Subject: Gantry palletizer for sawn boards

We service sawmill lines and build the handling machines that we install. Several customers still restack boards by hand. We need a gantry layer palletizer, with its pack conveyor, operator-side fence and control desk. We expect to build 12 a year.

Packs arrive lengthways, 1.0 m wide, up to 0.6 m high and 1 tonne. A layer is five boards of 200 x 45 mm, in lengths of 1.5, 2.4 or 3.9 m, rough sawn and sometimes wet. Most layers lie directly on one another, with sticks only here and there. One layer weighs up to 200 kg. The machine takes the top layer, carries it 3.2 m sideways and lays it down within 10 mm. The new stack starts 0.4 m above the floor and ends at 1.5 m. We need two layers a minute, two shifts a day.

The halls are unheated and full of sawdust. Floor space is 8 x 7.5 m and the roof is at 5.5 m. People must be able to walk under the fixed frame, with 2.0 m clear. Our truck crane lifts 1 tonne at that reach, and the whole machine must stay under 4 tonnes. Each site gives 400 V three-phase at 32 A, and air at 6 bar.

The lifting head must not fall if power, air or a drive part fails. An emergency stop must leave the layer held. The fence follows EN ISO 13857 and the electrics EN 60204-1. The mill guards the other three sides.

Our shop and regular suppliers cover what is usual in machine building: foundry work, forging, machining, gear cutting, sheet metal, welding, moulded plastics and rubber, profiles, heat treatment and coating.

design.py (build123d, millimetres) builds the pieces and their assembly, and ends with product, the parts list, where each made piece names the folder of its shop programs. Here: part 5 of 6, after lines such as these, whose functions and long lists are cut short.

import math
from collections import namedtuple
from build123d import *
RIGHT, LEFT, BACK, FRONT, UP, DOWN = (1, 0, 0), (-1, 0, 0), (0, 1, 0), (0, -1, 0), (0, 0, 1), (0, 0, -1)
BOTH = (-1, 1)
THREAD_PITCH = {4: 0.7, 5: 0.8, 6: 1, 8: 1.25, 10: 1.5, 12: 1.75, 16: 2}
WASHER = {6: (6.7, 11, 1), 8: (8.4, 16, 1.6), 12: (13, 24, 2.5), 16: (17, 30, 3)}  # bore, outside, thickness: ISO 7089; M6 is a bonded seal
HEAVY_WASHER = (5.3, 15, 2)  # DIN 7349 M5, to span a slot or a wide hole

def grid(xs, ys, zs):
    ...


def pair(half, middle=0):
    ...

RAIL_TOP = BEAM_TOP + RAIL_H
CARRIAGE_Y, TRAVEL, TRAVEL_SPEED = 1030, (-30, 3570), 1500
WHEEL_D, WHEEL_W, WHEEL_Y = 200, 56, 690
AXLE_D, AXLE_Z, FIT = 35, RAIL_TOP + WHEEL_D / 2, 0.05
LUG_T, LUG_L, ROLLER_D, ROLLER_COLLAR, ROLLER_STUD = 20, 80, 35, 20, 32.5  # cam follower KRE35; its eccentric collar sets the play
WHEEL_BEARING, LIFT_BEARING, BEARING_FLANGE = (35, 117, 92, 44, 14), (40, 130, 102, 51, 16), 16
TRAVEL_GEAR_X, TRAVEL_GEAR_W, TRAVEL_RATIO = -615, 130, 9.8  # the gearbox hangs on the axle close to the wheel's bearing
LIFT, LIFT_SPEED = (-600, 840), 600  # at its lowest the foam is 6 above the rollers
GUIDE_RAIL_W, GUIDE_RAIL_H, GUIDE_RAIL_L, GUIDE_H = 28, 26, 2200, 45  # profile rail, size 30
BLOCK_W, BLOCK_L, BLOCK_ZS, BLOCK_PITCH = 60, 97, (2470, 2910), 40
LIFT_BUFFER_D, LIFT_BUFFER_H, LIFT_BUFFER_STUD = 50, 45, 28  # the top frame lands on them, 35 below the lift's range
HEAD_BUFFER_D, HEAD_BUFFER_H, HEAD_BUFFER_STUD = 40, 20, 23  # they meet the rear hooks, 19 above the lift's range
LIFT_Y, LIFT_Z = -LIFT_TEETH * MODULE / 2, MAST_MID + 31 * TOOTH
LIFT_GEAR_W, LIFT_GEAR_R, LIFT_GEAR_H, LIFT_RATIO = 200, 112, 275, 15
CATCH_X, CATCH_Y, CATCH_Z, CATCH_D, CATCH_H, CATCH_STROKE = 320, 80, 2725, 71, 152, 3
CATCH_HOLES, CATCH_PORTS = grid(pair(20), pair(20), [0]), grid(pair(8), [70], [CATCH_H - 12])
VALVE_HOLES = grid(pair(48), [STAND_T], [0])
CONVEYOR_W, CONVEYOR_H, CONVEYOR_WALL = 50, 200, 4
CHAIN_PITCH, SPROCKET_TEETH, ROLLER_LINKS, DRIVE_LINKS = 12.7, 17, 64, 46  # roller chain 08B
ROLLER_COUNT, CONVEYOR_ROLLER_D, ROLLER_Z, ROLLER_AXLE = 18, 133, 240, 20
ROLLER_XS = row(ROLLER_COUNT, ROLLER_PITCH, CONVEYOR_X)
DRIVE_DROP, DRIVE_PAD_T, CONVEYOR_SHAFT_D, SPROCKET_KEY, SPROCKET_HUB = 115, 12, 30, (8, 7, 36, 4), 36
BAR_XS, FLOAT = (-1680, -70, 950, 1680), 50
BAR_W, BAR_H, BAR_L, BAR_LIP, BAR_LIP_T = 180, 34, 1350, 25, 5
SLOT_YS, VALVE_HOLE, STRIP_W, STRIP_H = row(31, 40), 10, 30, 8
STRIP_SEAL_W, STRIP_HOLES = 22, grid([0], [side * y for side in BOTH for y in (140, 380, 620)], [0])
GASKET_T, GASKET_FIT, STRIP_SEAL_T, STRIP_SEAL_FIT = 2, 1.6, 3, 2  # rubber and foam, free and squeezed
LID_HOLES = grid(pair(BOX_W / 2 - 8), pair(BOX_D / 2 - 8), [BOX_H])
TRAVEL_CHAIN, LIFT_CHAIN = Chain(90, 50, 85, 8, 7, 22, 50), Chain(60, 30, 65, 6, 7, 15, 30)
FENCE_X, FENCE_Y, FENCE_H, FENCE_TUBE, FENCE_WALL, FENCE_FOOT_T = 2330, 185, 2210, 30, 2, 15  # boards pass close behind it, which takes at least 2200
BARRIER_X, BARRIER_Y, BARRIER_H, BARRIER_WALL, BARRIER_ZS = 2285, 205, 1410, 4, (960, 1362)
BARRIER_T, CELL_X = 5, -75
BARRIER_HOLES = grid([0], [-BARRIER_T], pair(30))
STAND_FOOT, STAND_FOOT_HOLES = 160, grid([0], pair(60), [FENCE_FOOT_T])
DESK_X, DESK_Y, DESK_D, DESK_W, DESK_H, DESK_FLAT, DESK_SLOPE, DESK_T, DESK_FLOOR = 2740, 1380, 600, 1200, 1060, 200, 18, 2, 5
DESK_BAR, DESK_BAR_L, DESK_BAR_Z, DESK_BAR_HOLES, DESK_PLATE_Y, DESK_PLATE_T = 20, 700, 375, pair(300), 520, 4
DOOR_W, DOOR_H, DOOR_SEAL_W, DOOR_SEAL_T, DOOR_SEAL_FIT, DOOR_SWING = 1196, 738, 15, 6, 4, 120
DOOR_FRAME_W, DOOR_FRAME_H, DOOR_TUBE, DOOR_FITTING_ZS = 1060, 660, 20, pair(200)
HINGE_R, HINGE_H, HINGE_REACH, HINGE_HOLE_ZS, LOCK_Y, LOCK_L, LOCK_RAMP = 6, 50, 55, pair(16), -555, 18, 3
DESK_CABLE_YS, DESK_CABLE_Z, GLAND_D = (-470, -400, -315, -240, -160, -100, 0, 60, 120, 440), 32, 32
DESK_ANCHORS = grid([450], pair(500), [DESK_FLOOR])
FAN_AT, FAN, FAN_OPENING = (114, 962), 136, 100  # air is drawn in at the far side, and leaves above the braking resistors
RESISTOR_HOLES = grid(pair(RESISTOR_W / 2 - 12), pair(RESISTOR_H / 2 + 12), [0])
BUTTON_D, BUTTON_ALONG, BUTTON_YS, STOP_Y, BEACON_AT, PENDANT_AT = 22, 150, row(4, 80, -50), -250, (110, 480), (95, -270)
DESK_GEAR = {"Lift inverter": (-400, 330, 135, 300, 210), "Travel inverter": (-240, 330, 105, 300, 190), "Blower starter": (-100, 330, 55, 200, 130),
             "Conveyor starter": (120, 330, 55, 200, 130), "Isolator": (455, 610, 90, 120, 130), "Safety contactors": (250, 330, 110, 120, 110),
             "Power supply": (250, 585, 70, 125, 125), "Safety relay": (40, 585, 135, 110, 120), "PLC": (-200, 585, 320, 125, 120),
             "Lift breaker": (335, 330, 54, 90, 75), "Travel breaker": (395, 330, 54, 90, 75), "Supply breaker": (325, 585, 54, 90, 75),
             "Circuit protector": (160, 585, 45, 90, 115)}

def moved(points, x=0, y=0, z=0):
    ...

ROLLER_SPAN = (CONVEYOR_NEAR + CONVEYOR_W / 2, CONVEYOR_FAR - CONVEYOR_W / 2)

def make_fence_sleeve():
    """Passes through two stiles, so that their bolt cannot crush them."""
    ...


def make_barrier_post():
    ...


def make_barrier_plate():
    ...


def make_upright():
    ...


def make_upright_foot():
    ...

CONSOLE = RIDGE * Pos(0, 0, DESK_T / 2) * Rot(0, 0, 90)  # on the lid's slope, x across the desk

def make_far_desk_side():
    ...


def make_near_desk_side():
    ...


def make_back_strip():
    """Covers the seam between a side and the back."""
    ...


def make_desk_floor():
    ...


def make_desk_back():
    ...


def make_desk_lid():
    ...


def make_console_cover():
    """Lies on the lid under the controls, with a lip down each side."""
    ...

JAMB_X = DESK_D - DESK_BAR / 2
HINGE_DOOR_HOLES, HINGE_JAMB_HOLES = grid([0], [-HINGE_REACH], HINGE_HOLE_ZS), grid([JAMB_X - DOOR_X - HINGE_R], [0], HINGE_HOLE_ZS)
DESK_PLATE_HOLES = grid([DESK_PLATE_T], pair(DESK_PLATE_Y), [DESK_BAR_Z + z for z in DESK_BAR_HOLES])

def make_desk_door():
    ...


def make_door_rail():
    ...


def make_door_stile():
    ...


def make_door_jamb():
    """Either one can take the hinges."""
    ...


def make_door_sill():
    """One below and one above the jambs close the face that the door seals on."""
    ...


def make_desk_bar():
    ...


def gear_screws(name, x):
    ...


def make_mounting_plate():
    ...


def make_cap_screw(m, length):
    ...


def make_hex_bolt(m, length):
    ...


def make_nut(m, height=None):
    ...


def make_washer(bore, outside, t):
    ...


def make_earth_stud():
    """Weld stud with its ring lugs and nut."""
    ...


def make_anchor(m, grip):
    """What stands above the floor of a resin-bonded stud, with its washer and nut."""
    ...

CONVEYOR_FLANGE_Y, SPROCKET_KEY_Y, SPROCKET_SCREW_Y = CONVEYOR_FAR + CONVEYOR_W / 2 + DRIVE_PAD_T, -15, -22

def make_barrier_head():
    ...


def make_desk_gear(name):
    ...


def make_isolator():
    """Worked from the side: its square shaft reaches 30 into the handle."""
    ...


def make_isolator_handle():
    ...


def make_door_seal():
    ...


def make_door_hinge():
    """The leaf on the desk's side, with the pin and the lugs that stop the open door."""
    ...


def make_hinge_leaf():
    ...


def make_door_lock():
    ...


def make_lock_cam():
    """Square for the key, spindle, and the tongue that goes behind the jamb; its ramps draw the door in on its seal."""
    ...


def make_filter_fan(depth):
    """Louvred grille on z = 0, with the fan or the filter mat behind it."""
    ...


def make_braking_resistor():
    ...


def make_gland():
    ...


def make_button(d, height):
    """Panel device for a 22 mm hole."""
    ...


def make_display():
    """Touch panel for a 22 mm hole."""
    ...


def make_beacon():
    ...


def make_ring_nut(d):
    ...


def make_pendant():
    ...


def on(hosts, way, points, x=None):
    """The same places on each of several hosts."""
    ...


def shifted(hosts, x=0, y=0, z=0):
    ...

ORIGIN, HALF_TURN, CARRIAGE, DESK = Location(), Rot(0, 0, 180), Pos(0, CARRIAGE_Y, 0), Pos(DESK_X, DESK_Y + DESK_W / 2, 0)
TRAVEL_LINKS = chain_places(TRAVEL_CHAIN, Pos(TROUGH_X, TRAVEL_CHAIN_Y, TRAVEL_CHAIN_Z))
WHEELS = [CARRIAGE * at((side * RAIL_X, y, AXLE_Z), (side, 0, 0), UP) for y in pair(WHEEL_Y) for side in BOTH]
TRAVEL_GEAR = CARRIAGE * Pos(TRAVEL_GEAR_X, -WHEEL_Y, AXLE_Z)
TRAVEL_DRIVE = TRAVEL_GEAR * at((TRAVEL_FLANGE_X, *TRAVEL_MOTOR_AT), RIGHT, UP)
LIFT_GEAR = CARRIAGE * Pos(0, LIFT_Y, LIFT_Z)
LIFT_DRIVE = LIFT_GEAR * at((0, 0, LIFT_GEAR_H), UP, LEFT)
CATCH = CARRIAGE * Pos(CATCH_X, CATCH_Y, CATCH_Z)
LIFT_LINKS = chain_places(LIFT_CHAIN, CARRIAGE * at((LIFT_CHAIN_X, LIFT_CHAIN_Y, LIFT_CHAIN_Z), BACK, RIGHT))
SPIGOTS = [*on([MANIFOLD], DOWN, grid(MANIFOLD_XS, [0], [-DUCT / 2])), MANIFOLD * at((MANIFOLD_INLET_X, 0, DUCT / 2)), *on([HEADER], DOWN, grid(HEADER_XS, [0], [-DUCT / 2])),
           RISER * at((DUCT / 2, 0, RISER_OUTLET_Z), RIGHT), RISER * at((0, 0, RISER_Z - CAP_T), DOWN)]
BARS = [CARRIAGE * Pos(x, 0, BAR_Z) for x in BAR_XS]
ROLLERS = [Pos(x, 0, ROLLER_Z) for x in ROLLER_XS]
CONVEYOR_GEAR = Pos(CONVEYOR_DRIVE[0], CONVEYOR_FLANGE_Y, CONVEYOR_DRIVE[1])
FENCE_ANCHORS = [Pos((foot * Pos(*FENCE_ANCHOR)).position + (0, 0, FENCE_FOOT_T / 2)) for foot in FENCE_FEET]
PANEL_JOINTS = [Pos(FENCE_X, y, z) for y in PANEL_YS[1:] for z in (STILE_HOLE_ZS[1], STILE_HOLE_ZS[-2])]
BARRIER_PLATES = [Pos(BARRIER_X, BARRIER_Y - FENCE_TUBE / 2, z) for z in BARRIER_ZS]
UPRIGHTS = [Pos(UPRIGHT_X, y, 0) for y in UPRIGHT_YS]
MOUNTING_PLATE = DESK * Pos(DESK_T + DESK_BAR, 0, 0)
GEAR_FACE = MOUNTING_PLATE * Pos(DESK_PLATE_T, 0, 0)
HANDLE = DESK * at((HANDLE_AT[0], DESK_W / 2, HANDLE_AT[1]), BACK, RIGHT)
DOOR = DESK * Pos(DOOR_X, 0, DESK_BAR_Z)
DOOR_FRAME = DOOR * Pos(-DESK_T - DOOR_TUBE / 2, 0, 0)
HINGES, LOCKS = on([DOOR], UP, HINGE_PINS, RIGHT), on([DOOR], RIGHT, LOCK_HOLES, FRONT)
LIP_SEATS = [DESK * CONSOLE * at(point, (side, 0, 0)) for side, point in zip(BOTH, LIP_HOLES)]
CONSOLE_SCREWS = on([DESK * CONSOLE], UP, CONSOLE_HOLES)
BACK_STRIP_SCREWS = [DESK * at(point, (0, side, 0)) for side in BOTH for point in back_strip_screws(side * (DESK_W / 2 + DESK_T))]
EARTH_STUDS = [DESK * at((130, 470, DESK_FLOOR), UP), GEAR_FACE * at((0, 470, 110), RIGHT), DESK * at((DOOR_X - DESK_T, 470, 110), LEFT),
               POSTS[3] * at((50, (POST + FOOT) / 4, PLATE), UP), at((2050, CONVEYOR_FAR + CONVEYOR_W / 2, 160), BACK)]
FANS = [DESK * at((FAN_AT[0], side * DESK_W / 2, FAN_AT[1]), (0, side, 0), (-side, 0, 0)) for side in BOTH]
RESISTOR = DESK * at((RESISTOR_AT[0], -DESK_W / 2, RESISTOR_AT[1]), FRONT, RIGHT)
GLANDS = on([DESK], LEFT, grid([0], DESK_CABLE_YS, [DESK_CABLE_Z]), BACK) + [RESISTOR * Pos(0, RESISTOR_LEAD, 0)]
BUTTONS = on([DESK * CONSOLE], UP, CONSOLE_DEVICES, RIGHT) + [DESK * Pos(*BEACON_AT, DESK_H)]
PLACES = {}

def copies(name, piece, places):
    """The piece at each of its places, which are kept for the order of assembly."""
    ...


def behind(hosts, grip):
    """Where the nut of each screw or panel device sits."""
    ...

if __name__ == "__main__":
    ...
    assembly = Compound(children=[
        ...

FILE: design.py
        *copies("Fence anchor", make_anchor(10, FENCE_FOOT_T), FENCE_ANCHORS + on(UPRIGHTS, UP, STAND_FOOT_HOLES)),  # Fence anchor
        *copies("Fence sleeve", make_fence_sleeve(), on(PANEL_JOINTS, FRONT, [(0, 0, 0)])),  # Fence sleeve
        *copies("Fence washer", make_washer(*WASHER[8]), on(PANEL_JOINTS, FRONT, [(0, -FENCE_TUBE, 0)]) + on(PANEL_JOINTS, BACK, [(0, FENCE_TUBE, 0)])),  # Fence washer
        *copies("Fence bolt", make_hex_bolt(8, 70), shifted(PLACES["Fence washer"][:len(PANEL_JOINTS)], z=WASHER[8][2])),  # Fence bolt
        *copies("Fence nut", make_nut(8), shifted(PLACES["Fence washer"][len(PANEL_JOINTS):], z=WASHER[8][2])),  # Fence nut
        *copies("Barrier post", make_barrier_post(), [Pos(BARRIER_X, BARRIER_Y, 0)]),  # Barrier post
        *copies("Barrier plate", make_barrier_plate(), BARRIER_PLATES),  # Barrier plate
        *copies("Barrier plate screw", make_cap_screw(4, 10), on(BARRIER_PLATES, FRONT, BARRIER_HOLES)),  # Barrier plate screw
        *copies("Barrier head", make_barrier_head(), shifted(BARRIER_PLATES, CELL_X, -BARRIER_T)),  # Barrier head
        *copies("Barrier head screw", make_cap_screw(5, 16), on(BARRIER_PLATES, FRONT, grid(pair(30, CELL_X), [-BARRIER_T - 10], [0]))),  # Barrier head screw
        *copies("Upright", make_upright(), UPRIGHTS),  # Upright
        *copies("Upright foot", make_upright_foot(), UPRIGHTS),  # Upright foot
        *copies("Desk floor", make_desk_floor(), [DESK]),  # Desk floor
        *copies("Desk anchor", make_anchor(10, DESK_FLOOR), on([DESK], UP, DESK_ANCHORS)),  # Desk anchor
        *copies("Near desk side", make_near_desk_side(), shifted([DESK], y=(DESK_T - DESK_W) / 2)),  # Near desk side
        *copies("Far desk side", make_far_desk_side(), shifted([DESK], y=(DESK_W - DESK_T) / 2)),  # Far desk side
        *copies("Desk back", make_desk_back(), [DESK]),  # Desk back
        *copies("Desk lid", make_desk_lid(), [DESK]),  # Desk lid
        *copies("Desk bar", make_desk_bar(), [DESK * Pos(DESK_T + DESK_BAR / 2, y, DESK_BAR_Z) for y in pair(DESK_PLATE_Y)]),  # Desk bar
        *copies("Door jamb", make_door_jamb(), [DESK * Pos(JAMB_X, y, DESK_BAR_Z) for y in pair((DESK_W - DESK_BAR) / 2 - DESK_T)]),  # Door jamb
        *copies("Door sill", make_door_sill(), [DESK * Pos(JAMB_X, 0, z) for z in pair((DESK_BAR_L + DESK_BAR) / 2, DESK_BAR_Z)]),  # Door sill
        *copies("Console cover", make_console_cover(), [DESK * CONSOLE]),  # Console cover
        *copies("Lip washer", make_washer(*HEAVY_WASHER), LIP_SEATS),  # Lip washer
        *copies("Back strip", make_back_strip(), [DESK * Pos(0, y, 0) for y in pair((DESK_W + DESK_T) / 2)]),  # Back strip
        *copies("Desk screw", make_cap_screw(5, 12), CONSOLE_SCREWS + BACK_STRIP_SCREWS + shifted(LIP_SEATS, z=HEAVY_WASHER[2] + DESK_T)),  # Desk screw
        *copies("Mounting plate", make_mounting_plate(), [MOUNTING_PLATE]),  # Mounting plate
        *copies("Mounting plate screw", make_cap_screw(6, 16), on([MOUNTING_PLATE], RIGHT, DESK_PLATE_HOLES)),  # Mounting plate screw
        *copies("Lift inverter", make_desk_gear("Lift inverter"), [GEAR_FACE]),  # Lift inverter
        *copies("Travel inverter", make_desk_gear("Travel inverter"), [GEAR_FACE]),  # Travel inverter
        *copies("Blower starter", make_desk_gear("Blower starter"), [GEAR_FACE]),  # Blower starter
        *copies("Conveyor starter", make_desk_gear("Conveyor starter"), [GEAR_FACE]),  # Conveyor starter
        *copies("Isolator", make_isolator(), [GEAR_FACE]),  # Isolator
        *copies("Safety contactors", make_desk_gear("Safety contactors"), [GEAR_FACE]),  # Safety contactors
        *copies("Power supply", make_desk_gear("Power supply"), [GEAR_FACE]),  # Power supply
        *copies("Safety relay", make_desk_gear("Safety relay"), [GEAR_FACE]),  # Safety relay
        *copies("PLC", make_desk_gear("PLC"), [GEAR_FACE]),  # PLC
        *copies("Lift breaker", make_desk_gear("Lift breaker"), [GEAR_FACE]),  # Lift breaker
        *copies("Travel breaker", make_desk_gear("Travel breaker"), [GEAR_FACE]),  # Travel breaker
        *copies("Supply breaker", make_desk_gear("Supply breaker"), [GEAR_FACE]),  # Supply breaker
        *copies("Circuit protector", make_desk_gear("Circuit protector"), [GEAR_FACE]),  # Circuit protector
        *copies("Gear screw", make_cap_screw(4, 10), on([GEAR_FACE], RIGHT, [point for name in DESK_GEAR for point in gear_screws(name, 4)])),  # Gear screw
        *copies("Filter fan", make_filter_fan(55), FANS[1:]),  # Filter fan
        *copies("Outlet filter", make_filter_fan(15), FANS[:1]),  # Outlet filter
        *copies("Fan screw", make_cap_screw(5, 25), on(FANS, UP, grid(pair(FAN / 2 - 8), [0], [16]))),  # Fan screw
        *copies("Braking resistor", make_braking_resistor(), [RESISTOR]),  # Braking resistor
        *copies("Resistor screw", make_cap_screw(5, 10), on([RESISTOR], UP, moved(RESISTOR_HOLES, z=2))),  # Resistor screw
        *copies("Desk nut", make_nut(5), behind(PLACES["Fan screw"], 16 + DESK_T) + behind(PLACES["Resistor screw"] + CONSOLE_SCREWS + BACK_STRIP_SCREWS, 2 * DESK_T) + behind(LIP_SEATS, DESK_T)),  # Desk nut
        *copies("Cable gland", make_gland(), GLANDS),  # Cable gland
        *copies("Gland nut", make_ring_nut(GLAND_D), on(GLANDS, DOWN, [(0, 0, -DESK_T)], RIGHT)),  # Gland nut
        *copies("Stop button", make_button(40, 36), BUTTONS[:1]),  # Stop button
        *copies("Push button", make_button(24, 16), BUTTONS[1:-2]),  # Push button
        *copies("Display", make_display(), BUTTONS[-2:-1]),  # Display
        *copies("Beacon", make_beacon(), BUTTONS[-1:]),  # Beacon
        *copies("Button nut", make_ring_nut(BUTTON_D), behind(BUTTONS[:-1], 2 * DESK_T) + behind([BUTTONS[-1], HANDLE], DESK_T)),  # Button nut
        *copies("Pendant", make_pendant(), [DESK * Pos(*PENDANT_AT, DESK_H)]),  # Pendant
        *copies("Isolator handle", make_isolator_handle(), [HANDLE]),  # Isolator handle
        *copies("Earth stud", make_earth_stud(), EARTH_STUDS),  # Earth stud
        *copies("Desk door", make_desk_door(), [DOOR]),  # Desk door
        *copies("Door rail", make_door_rail(), on([DOOR_FRAME], BACK, grid([0], [0], pair((DOOR_FRAME_H - DOOR_TUBE) / 2)), RIGHT)),  # Door rail
        *copies("Door stile", make_door_stile(), on([DOOR_FRAME], UP, grid([0], pair((DOOR_FRAME_W - DOOR_TUBE) / 2), [0]), RIGHT)),  # Door stile
        *copies("Door seal", make_door_seal(), [DOOR]),  # Door seal
        *copies("Door hinge", make_door_hinge(), HINGES),  # Door hinge
        *copies("Hinge leaf", make_hinge_leaf(), HINGES),  # Hinge leaf
        *copies("Door screw", make_cap_screw(5, 16), on(HINGES, RIGHT, HINGE_DOOR_HOLES)),  # Door screw
        *copies("Door nut", make_nut(5), behind(PLACES["Door screw"], HINGE_R + DESK_T)),  # Door nut
        *copies("Jamb screw", make_cap_screw(5, 25), on(HINGES, BACK, HINGE_JAMB_HOLES)),  # Jamb screw
        *copies("Door lock", make_door_lock(), LOCKS),  # Door lock
        *copies("Lock cam", make_lock_cam(), LOCKS),  # Lock cam
        *copies("Lock ring", make_ring_nut(BUTTON_D), behind(LOCKS, DESK_T)),  # Lock ring
    ])

    def named(name, *numbers):
        """Those copies of a piece, or all of them."""
        return [f"{name}-{k}" for k in numbers or range(1, len(PLACES[name]) + 1)]

    def every(*names):
        return [copy for name in names for copy in named(name)]

    def share(name, k, parts):
        """The kth of several equal shares of a piece's copies, from 0."""
        count = len(PLACES[name]) // parts
        return named(name)[k * count:(k + 1) * count]

    def made(material, finish, *names):
        return {name: {"folder": name.lower().replace(" ", "_"), "material": material, "finish": finish} for name in names}

    def standard(size, *names, finish="zinc steel"):
        return {name: {"bought": size, "finish": finish} for name in names}

    def bought(what, finish, grams, material="steel", **more):
        return {"bought": what, "finish": finish, "material": material, "grams": grams, **more}

    def thread(male, d, start, end, pitch=None):
        return {"male": male, "d": d, "pitch": pitch or THREAD_PITCH[d], "from": start, "to": end}

    def insert_thread(bearing):
        return [thread(False, 6, (-bearing[0] / 2 - 7, 0, bearing[3] - 6), (-bearing[0] / 2, 0, bearing[3] - 6))]

    STEEL, GREY, RED, YELLOW, BLACK = "mild steel S235", "#c9ccca paint", "#d8401a paint", "#e6be1e paint", "blackened steel"
    MOTOR_GREY, COWL_GREY, DESK_GREY = "#4b555b paint", "#5d686e paint", "#9a9d96 paint"
    TRAVEL_UNIT = "parallel-shaft helical gearbox 9.8:1, hollow shaft 35, with IEC adapter and brake motor 3 kW 400 V 1400 rpm, frame 90, brake 40 Nm and encoder"
    LIFT_UNIT = "helical-bevel gearbox 15:1, hollow shaft 40, with brake motor 5.5 kW 400 V 1435 rpm, frame 112, brake 100 Nm set to 60 Nm, and multiturn encoder"
    GUIDE_UNIT, ROLLER_UNIT = "linear guide, profile rail size 30 x 2200 with two blocks", "conveyor roller 133 x 1065 with ball bearings and double sprocket 08B z17, axle tapped M12"
    FLOAT_UNIT = "guided air cylinder, bore 40, stroke 50, 6 bar"
    CATCH_UNIT = "safety catcher for a 25 mm rod, load 10 kN, self-wedging, closed by springs and opened by its built-in air cylinder, with floating base, 24 V exhaust valve and position switch"
    HINGE_UNIT, LOCK_UNIT = "screw-on cabinet corner hinge 50, stop at 120 degrees", "quarter-turn cabinet lock for a 22 mm hole, square 8, with friction spring and stops"
    CONVEYOR_UNIT = "worm gearbox 50:1, 29 rpm, flange mounted, shaft 30, with motor 0.75 kW 400 V"
    CHAIN_PARTS = ("foot", "link", "driver")
    BUTTON_THREAD = [thread(True, BUTTON_D, (0, 0, 0), (0, 0, -16), 1.5)]

    pieces = {
        **made(STEEL, GREY, "Foot plate", "Post", "Tray post", "Flange plate", "Runway beam", "Beam cap", "End beam", "Left stub", "Right stub",
               "Left far stop", "Right far stop", "Stub cap", "Rack pad", "Rack bar", "Trough bracket", "Chain bracket", "Cheek", "Top flat", "End plate", "Roller lug", "Lifting boss",
               "Cross beam", "Rear cross beam", "Front apron", "Rear apron", "Tower", "Bearing wall", "Torque bracket", "Torque pad", "Catch shelf", "Box deck", "Blower deck", "Filter deck",
               "Valve stand", "Chain stand", "Manifold", "Spigot", "Buffer plate", "Hook", "Switch bracket", "Top frame", "Chain hanger", "Cylinder pad", "Barrier post", "Barrier plate",
               "Strike pad", "Lower buffer plate", "Lifting eye", "Nut bar", "Master tower", "Deck rib"),
        **made(STEEL, "#b4b9b6 paint", "Sleeper", "Near conveyor side", "Far conveyor side", "Conveyor cap", "Drive pad", "Chain pan", "Pan end", "Stop tie", "Pack stop"),
        **made(STEEL, RED, "Upper beam", "Front lower beam", "Rear lower beam", "Head web", "Upper tie", "Lower tie", "Upper cap", "Lower cap",
               "Mast pad", "Riser seat", "Hanger", "Chain guard"),
        **made(STEEL, "#1d1e1c paint", "Riser", "Riser floor", "Riser cap", "Header", "Header cap", "Switch boss"),
        **made("structural steel S355", GREY, "Mast foot"),
        **made("structural steel S355", YELLOW, "Fence stile"),
        **made(STEEL, YELLOW, "Short fence rail", "Long fence rail", "Middle fence rail", "Fence foot"),
        **made(STEEL, "#4d382c paint", "Upright", "Upright foot"),
        **made(STEEL, DESK_GREY, "Desk floor", "Desk bar", "Door jamb", "Door sill", "Door rail", "Door stile"),
        **made("steel DC01", DESK_GREY, "Near desk side", "Far desk side", "Desk back", "Desk lid", "Desk door", "Console cover", "Back strip"),
        **made("galvanised steel DX51D", "zinc steel", "Mounting plate"),
        **made("steel C45", "steel", "Rail", "Drive axle", "Front axle", "Rear axle", "Cross shaft", "Lift shaft", "Travel rack", "Lift rack"),
        **made("hardened shaft steel", "steel", "Catch rod"),
        **made(STEEL, "zinc steel", "End washer", "Hook shim", "Fence sleeve", "Torque sleeve"),
        **made("alloy steel 42CrMo4", BLACK, "Wheel", "Lift pinion"),
        **made("alloy steel 42CrMo4", "steel", "Travel pinion"),
        **made("aluminium 6063-T6", "#45443a anodised aluminium", "Mast"),
        **made("aluminium 6063-T6", "aluminium", "Suction bar"),
        **made("aluminium 5052-H32", "aluminium", "Bar cap", "Port blank"),
        **made("acetal (POM)", "#1f8a68 plastic", "Hanger guide"),
        **made("acetal (POM)", "#c9ccca plastic", "Hook pad"),
        **made("rubber EPDM", "black rubber", "Cap gasket", "Port gasket"),
        **made("foam", "black foam", "Foam pad", "Strip seal"),
        **standard("ISO4017 M16x50", "Flange bolt"), **standard("ISO4032 M16", "Flange nut"), **standard("ISO4017 M16x40", "Head bolt", finish=BLACK), **standard("ISO7089 M16", "Head washer", finish=BLACK),
        **standard("ISO4017 M12x25", "Pinion bolt"), **standard("ISO4017 M12x80", "Torque bolt"), **standard("ISO4017 M10x30", "Hook bolt"), **standard("ISO4017 M16x50", "Catch rod bolt"),
        **standard("ISO4017 M8x25", "Blower bolt"), **standard("ISO7089 M8", "Fence washer", "Hanger washer"), **standard("ISO4017 M8x70", "Fence bolt"), **standard("ISO4032 M8", "Fence nut"),
        **standard("ISO10642 M6x35", "Rail screw", finish=BLACK), **standard("ISO10642 M10x40", "Rack bar screw", finish=BLACK), **standard("ISO10642 M6x25", "Pad screw"),
        **standard("ISO10642 M8x60", "Rack screw", finish=BLACK), **standard("ISO7380 M4x12", "Strip screw"),
        **standard("ISO4026 M8x16", "Wheel set screw", "Lift pinion set screw", finish=BLACK), **standard("ISO4026 M6x10", "Sprocket set screw", finish=BLACK),
        **standard("ISO4026 M6x8", "Wheel bearing set screw", "Lift bearing set screw", finish=BLACK),
        **standard("ISO4762 M12x30", "Wheel bearing bolt", finish=BLACK), **standard("ISO4762 M12x35", "Lift bearing bolt", finish=BLACK), **standard("ISO7089 M12", "Lift bearing washer"),
        **standard("ISO4762 M12x20", "Axle screw"), **standard("ISO4035 M16x1.5", "Side roller nut"), **standard("TAPPING 4.2x9.5", "Cover screw"),
        **standard("ISO4762 M12x45", "Mast foot screw", finish=BLACK), **standard("ISO4762 M12x40", "Top frame screw", finish=BLACK), **standard("ISO4762 M10x35", "Buffer plate screw", finish=BLACK),
        **standard("ISO4762 M8x16", "Filter screw", finish=BLACK), **standard("ISO4762 M8x60", "Cylinder screw", finish=BLACK),
        **standard("ISO4762 M8x20", "Valve screw", "Yoke screw", "Gearmotor screw"), **standard("ISO4762 M8x25", "Guide rail screw", "Riser screw", "Hanger screw"),
        **standard("ISO4762 M8x55", "Lift rack screw", finish=BLACK), **standard("ISO4762 M8x60", "Block screw"),
        **standard("ISO4762 M6x10", "Trough screw", "Cross tray screw", "Box screw"),
        **standard("ISO4762 M4x8", "Guard screw"), **standard("ISO4762 M4x10", "Barrier plate screw", "Gear screw"), **standard("ISO4762 M4x12", "Valve terminal screw"),
        **standard("ISO4762 M6x16", "Trough chain screw", "Deck chain screw", "Lift chain screw", "Mounting plate screw"),
        **standard("ISO4762 M6x20", "Bar cap screw", "Port screw"), **standard("ISO4762 M5x35", "Hanger guide screw", finish=BLACK), **standard("ISO4762 M5x12", "Desk screw", finish=BLACK),
        **standard("ISO4032 M5", "Desk nut", "Door nut"), **standard("ISO4762 M5x10", "Post device screw", "Post tray screw", "Resistor screw"), **standard("ISO4762 M5x12", "Layer sensor screw", "Switch bracket screw"),
        **standard("ISO4762 M5x16", "Lid screw", "Barrier head screw", "Reader screw", "Door screw"), **standard("ISO4762 M5x25", "Fan screw", "Jamb screw"),
        **standard("ISO4762 M5x40", "Travel switch screw", "Lift switch screw", "Pack switch screw"), **standard("ISO4762 M6x40", "Catch screw"),
        "Post anchor": bought("resin-bonded floor stud M16 with washer and nut", "zinc steel", 150),
        "Sleeper anchor": bought("resin-bonded floor stud M12 with washer and nut", "zinc steel", 60),
        "Fence anchor": bought("resin-bonded floor stud M10 with washer and nut", "zinc steel", 38),
        "Desk anchor": bought("resin-bonded floor stud M10 with washer and nut", "zinc steel", 38),
        "Wheel key": bought("parallel key DIN 6885 A 10 x 8 x 45", "steel", 27),
        "Pinion key": bought("parallel key DIN 6885 A 10 x 8 x 45", "steel", 27),
        "Travel gear key": bought("parallel key DIN 6885 A 10 x 8 x 100", "steel", 61),
        "Sprocket key": bought("parallel key DIN 6885 A 8 x 7 x 36", "steel", 15),
        "Lift key": bought("parallel key DIN 6885 A 12 x 8 x 56", "steel", 40),
        "Lift gear key": bought("parallel key DIN 6885 A 12 x 8 x 140", "steel", 103),
        **{name: bought("heavy washer DIN 7349 M5", "zinc steel", 2.4) for name in ("Post tray washer", "Lip washer")},
        "Guide washer": bought("heavy washer DIN 7349 M5", BLACK, 2.4),
        "Rack shim": bought("pack of slotted machine shims 35 x 30, slot 9, leaves of 0.05 to 2", "steel", 20),
        "Torque rubber": bought("torque arm rubber buffer 50 x 18 x 16", "black rubber", 32, "rubber NR"),
        "Hose clamp": bought("hose cuff 50 with worm-drive hose clamp DIN 3017", "zinc steel", 45),
        "Sealing washer": bought("bonded seal M6, steel with NBR lip", "zinc steel", 0.5),
        "Earth stud": bought("earthing weld stud M6 with ring lugs and nut", "zinc steel", 12),
        "Cable bush": bought("push-in cable bush 40", "black plastic", 8, "PA6"),
        "Wheel bearing housing": bought("flange ball bearing unit UCF207", "#2c353b paint", 950, "cast iron"),
        "Wheel bearing insert": bought("flange ball bearing unit UCF207", "steel", 480, threads=insert_thread(WHEEL_BEARING)),
        "Lift bearing housing": bought("flange ball bearing unit UCF208", "#2c353b paint", 1250, "cast iron"),
        "Lift bearing insert": bought("flange ball bearing unit UCF208", "steel", 640, threads=insert_thread(LIFT_BEARING)),
        "Shaft coupling": bought("flexible steel disc coupling with clamp hubs, bore 35, 300 Nm", BLACK, 1900),
        "Side roller": bought("cam follower KRE35 with eccentric collar, sealed", "steel", 180, threads=[thread(True, 16, (0, 0, ROLLER_STUD - 17), (0, 0, ROLLER_STUD), 1.5)]),

        "Lift buffer": bought("rubber buffer 50 x 45 with M10 stud", "black rubber", 150, "rubber NR", threads=[thread(True, 10, (0, 0, 0), (0, 0, -LIFT_BUFFER_STUD))]),
        "Head buffer": bought("rubber buffer 40 x 20 with M8 stud", "black rubber", 55, "rubber NR", threads=[thread(True, 8, (0, 0, 0), (0, 0, -HEAD_BUFFER_STUD))]),
        "Buffer": bought("conical rubber buffer 80 x 70 with M12 stud", "black rubber", 380, "rubber NR", threads=[thread(True, 12, (0, 0, 0), (0, 0, -18))]),
        "Guide rail": bought(GUIDE_UNIT, "steel", 9600),
        "Guide block": bought(GUIDE_UNIT, "steel", 880, threads=[thread(False, 8, (x, y, z), (x, y - 13, z)) for x, y, z in grid(pair(BLOCK_PITCH / 2), [GUIDE_H], pair(BLOCK_PITCH / 2))]),
        "Travel gear case": bought(TRAVEL_UNIT, MOTOR_GREY, 17000, "cast iron"),
        "Travel gear output": bought(TRAVEL_UNIT, "steel", 7000),
        "Travel motor": bought(TRAVEL_UNIT, MOTOR_GREY, 15000, "aluminium"),
        "Travel rotor": bought(TRAVEL_UNIT, "steel", 7000),
        "Travel brake": bought(TRAVEL_UNIT, BLACK, 5000),
        "Travel encoder": bought(TRAVEL_UNIT, "black plastic", 400, "aluminium"),
        "Travel motor cowl": bought(TRAVEL_UNIT, COWL_GREY, 900),
        "Lift gear case": bought(LIFT_UNIT, MOTOR_GREY, 20000, "cast iron"),
        "Lift gear output": bought(LIFT_UNIT, "steel", 9000),
        "Lift motor": bought(LIFT_UNIT, MOTOR_GREY, 25000, "aluminium"),
        "Lift rotor": bought(LIFT_UNIT, "steel", 12000),
        "Lift brake": bought(LIFT_UNIT, BLACK, 8000),
        "Lift encoder": bought(LIFT_UNIT, "black plastic", 500, "aluminium"),
        "Lift motor cowl": bought(LIFT_UNIT, COWL_GREY, 1300),
        "Catch housing": bought(CATCH_UNIT, BLACK, 2600, threads=[thread(False, 6, (x, y, 0), (x, y, 18)) for x, y, _ in CATCH_HOLES]),
        "Catch wedge": bought(CATCH_UNIT, "steel", 900),
        "Height scale": bought("self-adhesive magnetic scale tape 10 x 1600, absolute code", BLACK, 100),
        "Height reader": bought("safety linear encoder head for magnetic tape, two channels, 24 V, M12 plug", "aluminium", 150, "aluminium"),
        "Float cylinder": bought(FLOAT_UNIT, "#c4c7c6 anodised aluminium", 1800, "aluminium"),
        "Float yoke": bought(FLOAT_UNIT, "chrome", 1200),
        "Blower": bought("two-stage side-channel blower 4 kW 400 V, 320 m3/h, -390 mbar, with silencer", "#b9bcc4 paint", 48000, "aluminium"),
        "Vacuum valve": bought("vacuum release valve DN50, 3/2 way, sprung to suction, air piloted, 24 V, with relief valve 300 mbar", "aluminium", 3800, "aluminium",
                               threads=[thread(False, 8, (x, 0, 0), (x, -14, 0)) for x, _, _ in VALVE_HOLES]),
        "Vacuum filter": bought("vacuum filter DN50 with paper cartridge", "#8f9096 paint", 7500),
        "Vacuum switch": bought("vacuum switch, 0 to -1 bar, 24 V, M5 port, M12 plug", "steel", 70, threads=[thread(True, 5, (0, 0, 0), (0, 0, -6))]),
        "Link elbow": bought("flanged hose elbow 50 with band clamp", "aluminium", 330, "aluminium"),
        "Feed elbow": bought("flanged hose elbow 50 with band clamp", "aluminium", 330, "aluminium"),
        "Valve strip": bought("check valve strip, 31 self-closing ball valves at 40 pitch", "aluminium", 850, "aluminium", threads=[thread(False, 4, (0, y, 0), (0, y, STRIP_H)) for _, y, _ in STRIP_HOLES]),
        "Valve terminal": bought("valve terminal, four 3/2 valves with pressure regulators, fieldbus and M12 inputs, 24 V 1 A", "aluminium", 1400, "aluminium"),
        "Layer sensor": bought("photoelectric layer contact sensor 24 V, M12 plug", "#6d7780 plastic", 60, "PBT-GF30"),
        "Travel switch": bought("photoelectric overtravel switch 24 V, M12 plug", "#34407a plastic", 150, "PBT-GF30"),
        "Slow switch": bought("inductive safety switch 24 V, range 20, face turned up, M12 plug", "#34407a plastic", 150, "PBT-GF30"),
        "Pack switch": bought("ultrasonic proximity switch 24 V, M12 plug", "black plastic", 150, "PBT-GF30"),
        "Lift switch": bought("photoelectric overtravel switch 24 V, M12 plug", "black plastic", 150, "PBT-GF30"),
        "Photocell": bought("pack height photocell 24 V on its bracket, M12 plug", "#c4c7cc plastic", 120, "ABS"),
        "Air regulator": bought("filter regulator G1/4 with gauge, 6 bar", "#55585a paint", 420, "aluminium"),
        # The barrier's reflectors belong to the sawmill's line, and so do the guards that keep people at a safe distance from the other three sides
        "Barrier head": bought("retro-reflective safety light barrier, single beam, 24 V", "black plastic", 350, "ABS"),
        "Trough": bought("perforated cable tray 150 x 75 x 2000", "zinc steel", 6200),
        "Post tray": bought("perforated cable tray 160 x 50 x 1950", "zinc steel", 5300),
        "Cross tray": bought("perforated cable tray 100 x 60 x 1650", "zinc steel", 3800),
        "Tray cover": bought("clip-on cable tray cover 160 x 1740", "zinc steel", 2500),
        **{f"Travel chain {part}": bought("drag chain 90 x 50, pitch 85, with end links", "#26282b plastic", 110, "PA6") for part in CHAIN_PARTS},
        **{f"Lift chain {part}": bought("drag chain 60 x 30, pitch 65, with end links", "#26282b plastic", 45, "PA6") for part in CHAIN_PARTS},
        "Junction box": bought("steel terminal box IP66 with cable glands and TS 35 rail", GREY, 2900, threads=[thread(False, 5, (x, y, z), (x, y, z - 14)) for x, y, z in LID_HOLES]),
        "Box lid": bought("lid of the steel terminal box, with gasket", GREY, 900),
        "Terminal row": bought("clip-on terminal blocks 32 A with fieldbus station and air tee, 24 V", "#8b8f93 plastic", 800, "PA6 V0"),
        "Roller": bought(ROLLER_UNIT, "#45474c paint", 14500),
        "Roller axle": bought(ROLLER_UNIT, "zinc steel", 4400, threads=[thread(False, 12, (0, ROLLER_SPAN[1], 0), (0, ROLLER_SPAN[1] - 20, 0))]),
        "Roller chain": bought(f"roller chain 08B, {ROLLER_LINKS} links with connecting link", BLACK, 560),
        "Drive chain": bought(f"roller chain 08B, {DRIVE_LINKS} links with connecting link", BLACK, 410),
        "Drive sprocket": bought("sprocket 08B z17, bore 30 with keyway", BLACK, 520, threads=[thread(False, 6, (0, SPROCKET_SCREW_Y, 26), (0, SPROCKET_SCREW_Y, CONVEYOR_SHAFT_D / 2))]),
        "Conveyor gearmotor": bought(CONVEYOR_UNIT, MOTOR_GREY, 15000, "aluminium"),
        "Conveyor drive shaft": bought(CONVEYOR_UNIT, "steel", 1400),
        "Short mesh": bought("welded wire mesh, 3 mm wire", "#c9ab3c paint", 3450),
        "Long mesh": bought("welded wire mesh, 3 mm wire", "#c9ab3c paint", 5600),
        "Middle mesh": bought("welded wire mesh, 3 mm wire", "#c9ab3c paint", 4100),
        "Lift inverter": bought("inverter 400 V 7.5 kW 16 A with heat sink, fan, safe torque off, brake chopper, potential-free brake relay and encoder input", "#3a4148 plastic", 5500, "PC-ABS V0"),
        "Travel inverter": bought("inverter 400 V 4 kW 9.5 A with heat sink, fan, safe torque off, brake chopper, potential-free brake relay and encoder input", "#3a4148 plastic", 3500, "PC-ABS V0"),
        "Blower starter": bought("overload breaker with contactor 400 V 10 A", "#8b8f93 plastic", 900, "PA6 V0"),
        "Conveyor starter": bought("overload breaker with reversing contactor 400 V 2.5 A", "#8b8f93 plastic", 900, "PA6 V0"),
        "Isolator": bought("side-operated isolator with fuses 400 V 32 A, earth terminal and shaft", "#8b8f93 plastic", 900, "PA6 V0"),
        "Isolator handle": bought("lockable isolator handle for a 22 mm hole, square socket 8", "red plastic", 90, "PA6 V0", threads=BUTTON_THREAD),
        "Safety contactors": bought("two safety contactors 400 V 32 A with auxiliary contacts, coils 24 V", "#8b8f93 plastic", 1100, "PA6 V0"),
        "Power supply": bought("power supply 400 V to 24 V 10 A", "aluminium", 1000, "aluminium"),
        "Lift breaker": bought("circuit breaker 400 V, 3 poles, C 25 A", "#8b8f93 plastic", 380, "PA6 V0"),
        "Travel breaker": bought("circuit breaker 400 V, 3 poles, C 16 A", "#8b8f93 plastic", 380, "PA6 V0"),
        "Supply breaker": bought("circuit breaker 400 V, 3 poles, C 4 A", "#8b8f93 plastic", 380, "PA6 V0"),
        "Circuit protector": bought("electronic circuit breaker 24 V, 4 channels, each adjustable from 1 to 10 A", "#8b8f93 plastic", 170, "PA6 V0"),
        "Safety relay": bought("configurable two-channel safety relay 24 V with speed monitors for two axes", "#e6be1e plastic", 700, "PA6 V0"),
        "PLC": bought("PLC with fieldbus master, 32 inputs and 16 outputs, 24 V", "#3a4148 plastic", 1200, "PC-ABS V0"),
        "Filter fan": bought("filter fan 24 V 5 W", "#7d8180 plastic", 400, "ABS V0"),
        "Outlet filter": bought("outlet filter with sheet-steel louvres", "#7d8180 paint", 300),
        "Braking resistor": bought("braking resistors 47 ohm 2 kW and 100 ohm 0.5 kW with thermal switches, in one vented guard", "zinc steel", 5200),
        "Cable gland": bought("cable gland M32 x 1.5 with strain relief and a seal insert to suit its cables", "#8b8f93 plastic", 22, "PA6 V0", threads=[thread(True, GLAND_D, (0, 0, 0), (0, 0, -10), 1.5)]),
        "Gland nut": bought("ring nut M32 x 1.5", "#8b8f93 plastic", 4, "PA6 V0", threads=[thread(False, GLAND_D, (0, 0, 0), (0, 0, 7), 1.5)]),
        "Stop button": bought("emergency stop button 22 mm, two channels", "red plastic", 80, "PA6 V0", threads=BUTTON_THREAD),
        "Push button": bought("push button 22 mm, 24 V", "green plastic", 40, "PA6 V0", threads=BUTTON_THREAD),
        "Display": bought("touch panel 5.7 inch for a 22 mm hole, 24 V 7 W", "#4f8f96 plastic", 400, "PC-ABS V0", threads=BUTTON_THREAD),
        "Beacon": bought("signal beacon 24 V 3 W", "#b02028 plastic", 300, "PC", threads=BUTTON_THREAD),
        **{name: bought("ring nut M22 x 1.5", "black plastic", 4, "PA6", threads=[thread(False, BUTTON_D, (0, 0, 0), (0, 0, 7), 1.5)]) for name in ("Button nut", "Lock ring")},
        "Door seal": bought("self-adhesive EPDM foam strip 15 x 6", "black foam", 50, "foam"),
        "Door hinge": bought(HINGE_UNIT, "black paint", 90, "zinc"),
        "Hinge leaf": bought(HINGE_UNIT, "black paint", 100, "zinc"),
        "Door lock": bought(LOCK_UNIT, "chrome", 40, "zinc", threads=BUTTON_THREAD),
        "Lock cam": bought(LOCK_UNIT, "zinc steel", 60),
        "Pendant": bought("jog pendant 24 V", "#2b2d33 plastic", 450, "ABS"),
        "Board course": bought("25 sawn boards 200 x 45 x 3900", "pine", 395000, "spruce", prop=True),
        "Board layer": bought("5 sawn boards 200 x 45 x 3900", "pine", 79000, "spruce", prop=True),
        "Stick": bought("spacer stick 50 x 22 x 1000", "cherry", 500, "spruce", prop=True),
    }

    BAR_NAMES = ["bar A", "bar B", "bar C", "bar D"]
    BAR_PIECES = ("Suction bar", "Strip seal", "Valve strip", "Strip screw", "Foam pad", "Cap gasket", "Bar cap", "Bar cap screw", "Port gasket", "Link elbow", "Sealing washer", "Port screw", "Hanger", "Hanger washer", "Hanger screw", "Float yoke", "Yoke screw")
    FEED_PORTS = ["Feed elbow-1", "Port blank-1", "Port blank-2", "Feed elbow-2"]
    ROLLER_NAMES = [f"roller {k + 1}" for k in range(ROLLER_COUNT)]
    LOCK_NAMES = ["lower lock", "upper lock"]

    # The body of each link of the drag chains, from the fixed end to the moving one
    TRAVEL_BODIES = ["frame", *[f"travel chain {k}" for k in range(1, len(TRAVEL_LINKS) - 1)], "carriage"]
    LIFT_BODIES = ["carriage", *[f"lift chain {k}" for k in range(1, len(LIFT_LINKS) - 1)], "masts and head"]
    DRAG_CHAINS = [(TRAVEL_CHAIN, TRAVEL_LINKS, TRAVEL_BODIES), (LIFT_CHAIN, LIFT_LINKS, LIFT_BODIES)]

    def turning_with_wheel(k):
        return [copy for name in ("Wheel", "Wheel key", "Wheel set screw", "Wheel bearing insert", "Wheel bearing set screw") for copy in share(name, k, 4)]

    bodies = {
        "frame": [],
        "carriage": every("Cheek", "Top flat", "End plate", "Roller lug", "Lifting boss", "Cross beam", "Rear cross beam", "Front apron", "Rear apron", "Tower", "Bearing wall", "Torque bracket", "Torque pad",
                          "Catch shelf", "Box deck", "Blower deck", "Filter deck", "Valve stand", "Chain stand", "Manifold", "Buffer plate", "Buffer plate screw", "Buffer", "Side roller", "Side roller nut",
                          "Hook", "Hook shim", "Hook bolt", "Nut bar", "Hook pad", "Pad screw", "Wheel bearing housing", "Wheel bearing bolt", "Travel gear case", "Travel motor", "Travel brake", "Travel encoder",
                          "Travel motor cowl", "Torque bolt", "Lift gear case", "Lift motor", "Lift brake", "Lift encoder", "Lift motor cowl", "Lift bearing housing", "Lift bearing washer", "Lift bearing bolt", "Lift buffer",
                          "Lower buffer plate", "Lifting eye", "Master tower", "Deck rib", "Torque rubber", "Torque sleeve",
                          "Catch housing", "Catch screw", "Height reader", "Reader screw", "Guide block", "Block screw", "Switch bracket", "Switch bracket screw", "Lift switch",
                          "Lift switch screw", "Cross tray", "Cross tray screw", "Junction box", "Box screw", "Terminal row", "Box lid", "Lid screw", "Deck chain screw", "Blower",
                          "Blower bolt", "Vacuum valve", "Valve screw", "Vacuum filter", "Filter screw", "Travel chain driver", "Lift chain foot")
                    + named("Spigot")[:4] + named("Hose clamp")[:4] + named("Hose clamp")[len(SPIGOTS):] + named("Lift chain screw", 1, 2) + named("End washer", 3, 4),
        "front axle": turning_with_wheel(0) + turning_with_wheel(1) + every("Drive axle", "Front axle", "Cross shaft", "Shaft coupling", "Pinion key", "Travel gear key", "Travel pinion", "Pinion bolt", "Travel gear output") + named("End washer", 1, 2),
        "left rear wheel": turning_with_wheel(2) + ["Rear axle-1"],
        "right rear wheel": turning_with_wheel(3) + ["Rear axle-2"],
        "travel rotor": ["Travel rotor-1"],
        "lift shaft": every("Lift shaft", "Lift key", "Lift gear key", "Lift gear output", "Lift bearing insert", "Lift bearing set screw", "Lift pinion", "Lift pinion set screw"),
        "lift rotor": ["Lift rotor-1"],
        "catch": ["Catch wedge-1"],
        "masts and head": every("Mast", "Lift rack", "Lift rack screw", "Guide rail", "Guide rail screw", "Mast foot", "Mast foot screw", "Top frame", "Top frame screw", "Cable bush", "Chain hanger",
                                "Riser", "Riser floor", "Riser cap", "Riser screw", "Header", "Header cap", "Switch boss", "Vacuum switch", "Upper beam", "Front lower beam",
                                "Rear lower beam", "Head web", "Upper tie", "Lower tie", "Upper cap", "Lower cap", "Mast pad", "Cylinder pad", "Riser seat", "Head washer", "Head bolt", "Valve terminal",
                                "Valve terminal screw", "Layer sensor", "Layer sensor screw", "Hanger guide", "Guide washer", "Hanger guide screw", "Float cylinder", "Cylinder screw", "Lift chain driver",
                                "Catch rod", "Catch rod bolt", "Height scale", "Head buffer")
                          + named("Spigot")[4:] + named("Hose clamp")[4:len(SPIGOTS)] + named("Lift chain screw", 3, 4) + ["Board layer-2"],  # the top layer is held only by the bars' suction
        **{bar: [copy for name in BAR_PIECES for copy in share(name, k, 4)] + [FEED_PORTS[k]] for k, bar in enumerate(BAR_NAMES)},
        "conveyor drive": ["Conveyor drive shaft-1", "Sprocket key-1", "Drive sprocket-1", "Sprocket set screw-1"],
        "desk door": every("Desk door", "Door rail", "Door stile", "Door seal", "Hinge leaf", "Door screw", "Door nut", "Door lock", "Lock ring") + ["Earth stud-3"],
        **{lock: [cam] for lock, cam in zip(LOCK_NAMES, named("Lock cam"))},
        **{roller: [f"Roller-{k + 1}"] for k, roller in enumerate(ROLLER_NAMES)},
        **{body: [link] for body, link in zip(TRAVEL_BODIES[1:-1] + LIFT_BODIES[1:-1], every("Travel chain link", "Lift chain link"))},
    }

    def joint(name, kind, base, moves, place, axis, span=None):
        return {"name": name, "type": kind, "on": base, "moves": moves, "at": list(place.position), "axis": axis, **({"range": span} if span else {})}

    joints = [
        joint("travel", "slide", "frame", "carriage", CARRIAGE * Pos(0, 0, RAIL_TOP), BACK, TRAVEL),
        # Over a full pack the head can only rise; its whole stroke is free beyond the conveyor.
        {**joint("lift", "slide", "carriage", "masts and head", CARRIAGE * Pos(0, 0, AXLE_Z), UP, LIFT), "after": {"travel": 3000}},
        *[joint(f"float {bar[-1]}", "slide", "masts and head", bar, place, UP, (0, FLOAT)) for bar, place in zip(BAR_NAMES, BARS)],
        joint("catch", "slide", "carriage", "catch", CATCH, DOWN, (0, CATCH_STROKE)),
        joint("front axle", "hinge", "carriage", "front axle", TRAVEL_GEAR, RIGHT),
        joint("left rear wheel", "hinge", "carriage", "left rear wheel", WHEELS[2], RIGHT),
        joint("right rear wheel", "hinge", "carriage", "right rear wheel", WHEELS[3], RIGHT),
        joint("travel rotor", "hinge", "carriage", "travel rotor", TRAVEL_DRIVE, RIGHT),
        joint("lift shaft", "hinge", "carriage", "lift shaft", LIFT_GEAR, RIGHT),
        joint("lift rotor", "hinge", "carriage", "lift rotor", LIFT_DRIVE, UP),
        joint("conveyor", "hinge", "frame", "conveyor drive", CONVEYOR_GEAR, BACK),
        *[joint(roller, "hinge", "frame", roller, place * Pos(0, CARRIAGE_Y, 0), BACK) for roller, place in zip(ROLLER_NAMES, ROLLERS)],
        {**joint("desk door", "hinge", "frame", "desk door", HINGES[0], UP, (0, DOOR_SWING)), "after": dict.fromkeys(LOCK_NAMES, 90), "holds_by": "hand"},
        *[{**joint(lock, "hinge", "desk door", lock, place, RIGHT, (0, 90)), "holds_by": [f"Door lock-{k + 1}", f"Lock cam-{k + 1}"]} for k, (lock, place) in enumerate(zip(LOCK_NAMES, LOCKS))],
        *[{**joint(names[k], "hinge", names[k - 1], names[k], links[k], RIGHT), "slack": True} for _, links, names in DRAG_CHAINS for k in range(1, len(links) - 1)],
    ]

    WHEEL_TURN, LIFT_TURN = math.degrees(2 / WHEEL_D), math.degrees(1 / -LIFT_Y)  # degrees a millimetre
    couples = [
        {"follows": "front axle", "drive": "travel", "ratio": -WHEEL_TURN, "between": ["Travel pinion-2", "Travel rack-2"]},
        {"follows": "front axle", "drive": "travel", "ratio": -WHEEL_TURN, "between": ["Travel pinion-1", "Travel rack-1"]},
        *[{"follows": f"{side} rear wheel", "drive": "travel", "friction": True, "between": [f"Wheel-{k + 3}", f"Rail-{k + 1}"]} for k, side in enumerate(("left", "right"))],
        {"follows": "travel rotor", "drive": "front axle", "ratio": -TRAVEL_RATIO, "between": ["Travel rotor-1", "Travel gear output-1"], "unit": True},
        {"follows": "lift shaft", "drive": "lift", "ratio": LIFT_TURN, "between": ["Lift pinion-2", "Lift rack-2"]},
        {"follows": "lift shaft", "drive": "lift", "ratio": LIFT_TURN, "between": ["Lift pinion-1", "Lift rack-1"]},
        {"follows": "lift rotor", "drive": "lift shaft", "ratio": LIFT_RATIO, "between": ["Lift rotor-1", "Lift gear output-1"], "unit": True},
        {"follows": ROLLER_NAMES[-1], "drive": "conveyor", "between": [f"Roller-{ROLLER_COUNT}", "Drive sprocket-1"], "belt": "Drive chain-1"},
        *[{"follows": f"roller {k}", "drive": f"roller {k + 1}", "between": [f"Roller-{k}", f"Roller-{k + 1}"], "belt": f"Roller chain-{k}"} for k in range(ROLLER_COUNT - 1, 0, -1)],
    ]

    # Weldments are built aside, piece by piece: each copy, the way it comes from, and the copies that it is welded to (MAG fillet welds; stud welds for the earth studs).
    joins = []

    def put(names, way=UP, travel=300):
        return {"put": [names] if isinstance(names, str) else names, "from": way, "travel": travel}

    def led(names, *path):
        return {"put": [names] if isinstance(names, str) else names, "path": path}

    def way_of(copy, axis=UP):
        """Where an axis of that copy points."""
        name, _, number = copy.rpartition("-")
        return tuple(round(v, 4) + 0.0 for v in (Location((0, 0, 0), PLACES[name][int(number) - 1].orientation) * Pos(*axis)).position)

    def along(names, travel=100, axis=UP):
        """Steps that bring each copy in along its own axis, as a screw goes in."""
        names = named(names) if isinstance(names, str) else names
        return [put([copy for copy in names if way_of(copy, axis) == way], way, travel) for way in dict.fromkeys(way_of(copy, axis) for copy in names)]

    def singly(names, travel=100):
        return [step for copy in names for step in along([copy], travel)]

    def group(name, *steps):
        return {"group": name, "steps": list(steps)}

    def welded(name, first, *rest):
        joins.extend([copy, other, "weld"] for copy, _, *others in rest for other in others)
        return group(name, {"put": [first]}, *[put(copy, way or way_of(copy)) for copy, way, *_ in rest])

    OWN = None
    POST_COPIES, BEAM_COPIES, STOP_COPIES = every("Post", "Tray post"), named("Runway beam"), every("Left stub", "Right stub", "Left far stop", "Right far stop")
    UPPERS, LOWERS = named("Upper beam"), every("Front lower beam", "Rear lower beam")
    SIDES = every("Near conveyor side", "Far conveyor side")
    DESK_SIDES = every("Near desk side", "Far desk side")
    PANEL_RAILS = [named("Short fence rail"), share("Long fence rail", 0, 2), named("Middle fence rail"), share("Long fence rail", 1, 2)]
    PANEL_MESHES = [named("Short mesh"), share("Long mesh", 0, 2), named("Middle mesh"), share("Long mesh", 1, 2)]

    def post_steps(k):
        stud = [("Earth stud-4", UP, f"Foot plate-{k}")] if POST_COPIES[k - 1] == "Tray post-1" else []
        return [welded(f"post {k}", f"Foot plate-{k}", *stud, (POST_COPIES[k - 1], UP, f"Foot plate-{k}"), (f"Flange plate-{k}", UP, POST_COPIES[k - 1])), put(f"@post {k}")]

    def panel_steps(k):
        near, far = share("Fence stile", k, 4)
        rails = PANEL_RAILS[k]
        return [welded(f"panel {k + 1}", near, *[(rail, BACK, near) for rail in rails], (far, BACK, *rails),
                       *[(foot, DOWN, stile) for foot, stile in zip(named("Fence foot")[2 * k:], (near, far))],
                       *[(mesh, LEFT, *rails[n:n + 2]) for n, mesh in enumerate(PANEL_MESHES[k])]), put(f"@panel {k + 1}", UP, 2300)]

    def rack_steps(k):
        return [group(f"rack {k}", {"put": [f"Rack bar-{k}"]}, put(share("Rack shim", k - 1, 2)), put(f"Travel rack-{k}"), *along(share("Rack screw", k - 1, 2))), put(f"@rack {k}")]

    def torque_steps(k):
        """What goes on top of a gearbox's lug."""
        return singly([f"Torque sleeve-{k}", f"Torque rubber-{2 * k}", f"End washer-{k + 2}", f"Torque bolt-{k}"])

    def bearing_steps(k, *path):
        """A wheel's flange unit with its bolts."""
        return [led([f"Wheel bearing housing-{k}", f"Wheel bearing insert-{k}"], *path), *singly(named("Wheel bearing bolt")[4 * k - 4:4 * k], 50)]

    def roller_step(k):
        """A roller is plugged into the near side, and its far end is swung down."""
        pivot = (ROLLER_XS[k - 1], ROLLER_SPAN[0] - CONVEYOR_WALL / 2, ROLLER_Z - 16)
        return {**led([f"Roller-{k}", f"Roller axle-{k}"], (0, 19, 1), (0, 0, 300)), "turn": {"at": pivot, "axis": RIGHT, "angle": 3}}

    def axle_steps(k, axle, out):
        """A wheel goes up between its cheeks, and the axle with its key through both from outside."""
        return [put(f"Wheel-{k}", DOWN), group(f"axle {k}", {"put": [axle]}, put(f"Wheel key-{k}", UP, 20)), put(f"@axle {k}", (out, 0, 0), 650),
                *bearing_steps(2 * k, (200 * out, 0, 0))]

    def mast_steps(k, out, *more):
        return [group(f"mast {k}", {"put": [f"Mast-{k}"]}, put(f"Lift rack-{k}", (-out, 0, 0)), *along(share("Lift rack screw", k - 1, 2)), put(f"Guide rail-{k}", BACK),
                      *along(share("Guide rail screw", k - 1, 2)), put(f"Guide block-{2 * k - 1}", DOWN, 1100), put(f"Guide block-{2 * k}", UP, 800), *more),
                led(f"@mast {k}", (60 * out, 0, 0), (0, 0, 2300))]

    def chain_steps(kind):
        return [{"put": [link], "in_place": "threaded"} for link in every(*[f"{kind} chain {part}" for part in CHAIN_PARTS])]

    def bar_steps(k):
        own = lambda name: share(name, k, 4)
        return [group(f"valves {k + 1}", {"put": own("Valve strip")}, put(own("Strip seal"), DOWN)),
                group(BAR_NAMES[k], {"put": own("Suction bar")}, led(f"@valves {k + 1}", (0, 0, STRIP_SEAL_T), (0, BAR_L + 20, 0)), *along(own("Strip screw")),
                      *along(own("Cap gasket"), axis=BACK), *along(own("Bar cap"), axis=BACK),
                      *along(own("Bar cap screw")), put(own("Foam pad"), DOWN), put(own("Port gasket")), put(own("Link elbow") + [FEED_PORTS[k]]), *along(own("Sealing washer"), 20), *along(own("Port screw")),
                      put(own("Hanger")), *along(own("Hanger washer"), 20), *along(own("Hanger screw"))),
                put("@" + BAR_NAMES[k], LEFT if k < 2 else RIGHT, 2200)]

    order = [
        *[step for k in range(1, 5) for step in post_steps(k)],
        *along("Post anchor"),
        welded("runway", BEAM_COPIES[0], *[(beam, RIGHT, BEAM_COPIES[0]) for beam in named("End beam")], (BEAM_COPIES[1], RIGHT, *named("End beam")),
               *[(cap, OWN, BEAM_COPIES[k % 2]) for k, cap in enumerate(named("Beam cap"))],
               *[(flange, DOWN, BEAM_COPIES[k // 2]) for k, flange in enumerate(named("Flange plate")[4:])],
               *[(stop, UP, BEAM_COPIES[k % 2]) for k, stop in enumerate(STOP_COPIES)], *[(cap, UP, stop) for cap, stop in zip(named("Stub cap"), STOP_COPIES)],
               *[(pad, OWN, stop) for pad, stop in zip(named("Strike pad"), STOP_COPIES)],
               ("Rack pad-1", LEFT, BEAM_COPIES[0]), ("Rack pad-2", RIGHT, BEAM_COPIES[1]), *[(bracket, RIGHT, BEAM_COPIES[1]) for bracket in every("Trough bracket", "Chain bracket")]),
        put("@runway"), *along("Flange bolt", 45), *along("Flange nut"), *[led(rail, (0, 0, 20), (200 * side, 0, 0), (0, 0, 400)) for rail, side in zip(named("Rail"), BOTH)], *along("Rail screw"),
        *rack_steps(1), *rack_steps(2),
        *along("Rack bar screw"), put("Trough-1", RIGHT), put("Trough-2", RIGHT), *along("Trough screw"), put("Post tray-1", RIGHT),
        *along("Post tray washer"), *along("Post tray screw"), put("Tray cover-1", RIGHT), *along("Cover screw"),
        put(every("Photocell", "Air regulator"), LEFT), *along("Post device screw"), put(named("Travel switch"), RIGHT), put(named("Slow switch")), *along("Travel switch screw"),

        welded("conveyor bed", SIDES[0], *[(sleeper, DOWN, SIDES[0]) for sleeper in named("Sleeper")], (SIDES[1], UP, *named("Sleeper")),
               *[(cap, OWN, SIDES[k // 2]) for k, cap in enumerate(named("Conveyor cap"))], ("Drive pad-1", BACK, SIDES[1]), ("Earth stud-5", BACK, SIDES[1]),
               ("Chain pan-1", UP, *named("Sleeper", 1, 2, 3)), ("Chain pan-2", UP, "Chain pan-1", *named("Sleeper", 4, 5)), *[(f"Pan end-{k}", UP, f"Chain pan-{k}", SIDES[1]) for k in (1, 2)],
               ("Stop tie-1", UP, *SIDES), ("Pack stop-1", UP, "Stop tie-1")),
        put("@conveyor bed", LEFT, 6000), *along("Sleeper anchor"), put("Pack switch-1"), *along("Pack switch screw"),
        *[roller_step(k) for k in range(1, ROLLER_COUNT + 1)], *along("Axle screw"),
        group("conveyor drive", {"put": ["Conveyor gearmotor-1", "Conveyor drive shaft-1"]}, put("Sprocket key-1", DOWN, 20)),
        put("Drive sprocket-1"), put("@conveyor drive", BACK), *along("Gearmotor screw"), *along("Sprocket set screw"), {"put": every("Roller chain", "Drive chain"), "in_place": "threaded"},
        put(named("Chain guard")), *along("Guard screw"),

        welded("left side", "Cheek-1", ("Top flat-1", RIGHT, "Cheek-1"), ("Cheek-2", RIGHT, "Top flat-1"), ("End plate-1", FRONT, "Cheek-1", "Cheek-2"), ("End plate-3", BACK, "Cheek-1", "Cheek-2"),
               ("Lifting boss-1", LEFT, "Cheek-1"), ("Torque bracket-1", RIGHT, "Cheek-2"), ("Torque pad-1", UP, "Torque bracket-1"), ("Lifting eye-1", UP, "Torque bracket-1")),
        welded("right side", "Cheek-3", ("Top flat-2", RIGHT, "Cheek-3"), ("Cheek-4", RIGHT, "Top flat-2"), ("End plate-2", FRONT, "Cheek-3", "Cheek-4"), ("End plate-4", BACK, "Cheek-3", "Cheek-4"),
               ("Lifting boss-2", RIGHT, "Cheek-4")),
        *[welded(f"roller carrier {k}", f"Lower buffer plate-{2 * k}", (f"Roller lug-{k}", DOWN, f"Lower buffer plate-{2 * k}")) for k in (1, 2)],
        welded("manifold", "Manifold-1", *[(spigot, OWN, "Manifold-1") for spigot in named("Spigot")[:4]]),
        welded("bridge", "Cross beam-1", ("Front apron-1", DOWN, "Cross beam-1"), ("Torque pad-2", UP, "Cross beam-1"), ("Chain stand-1", UP, "Cross beam-1"),
               *[(wall, BACK, "Cross beam-1") for wall in named("Bearing wall")], ("Rear cross beam-1", BACK, *named("Bearing wall")),
               *[(apron, DOWN, "Rear cross beam-1") for apron in named("Rear apron")], *[(tower, UP, "Rear cross beam-1") for tower in every("Master tower", "Tower")],
               ("Catch shelf-1", UP, "Bearing wall-2", "Rear cross beam-1", "Tower-1"),
               *zip(named("Nut bar"), 2 * (LEFT, RIGHT), 2 * named("Front apron") + named("Rear apron"))),
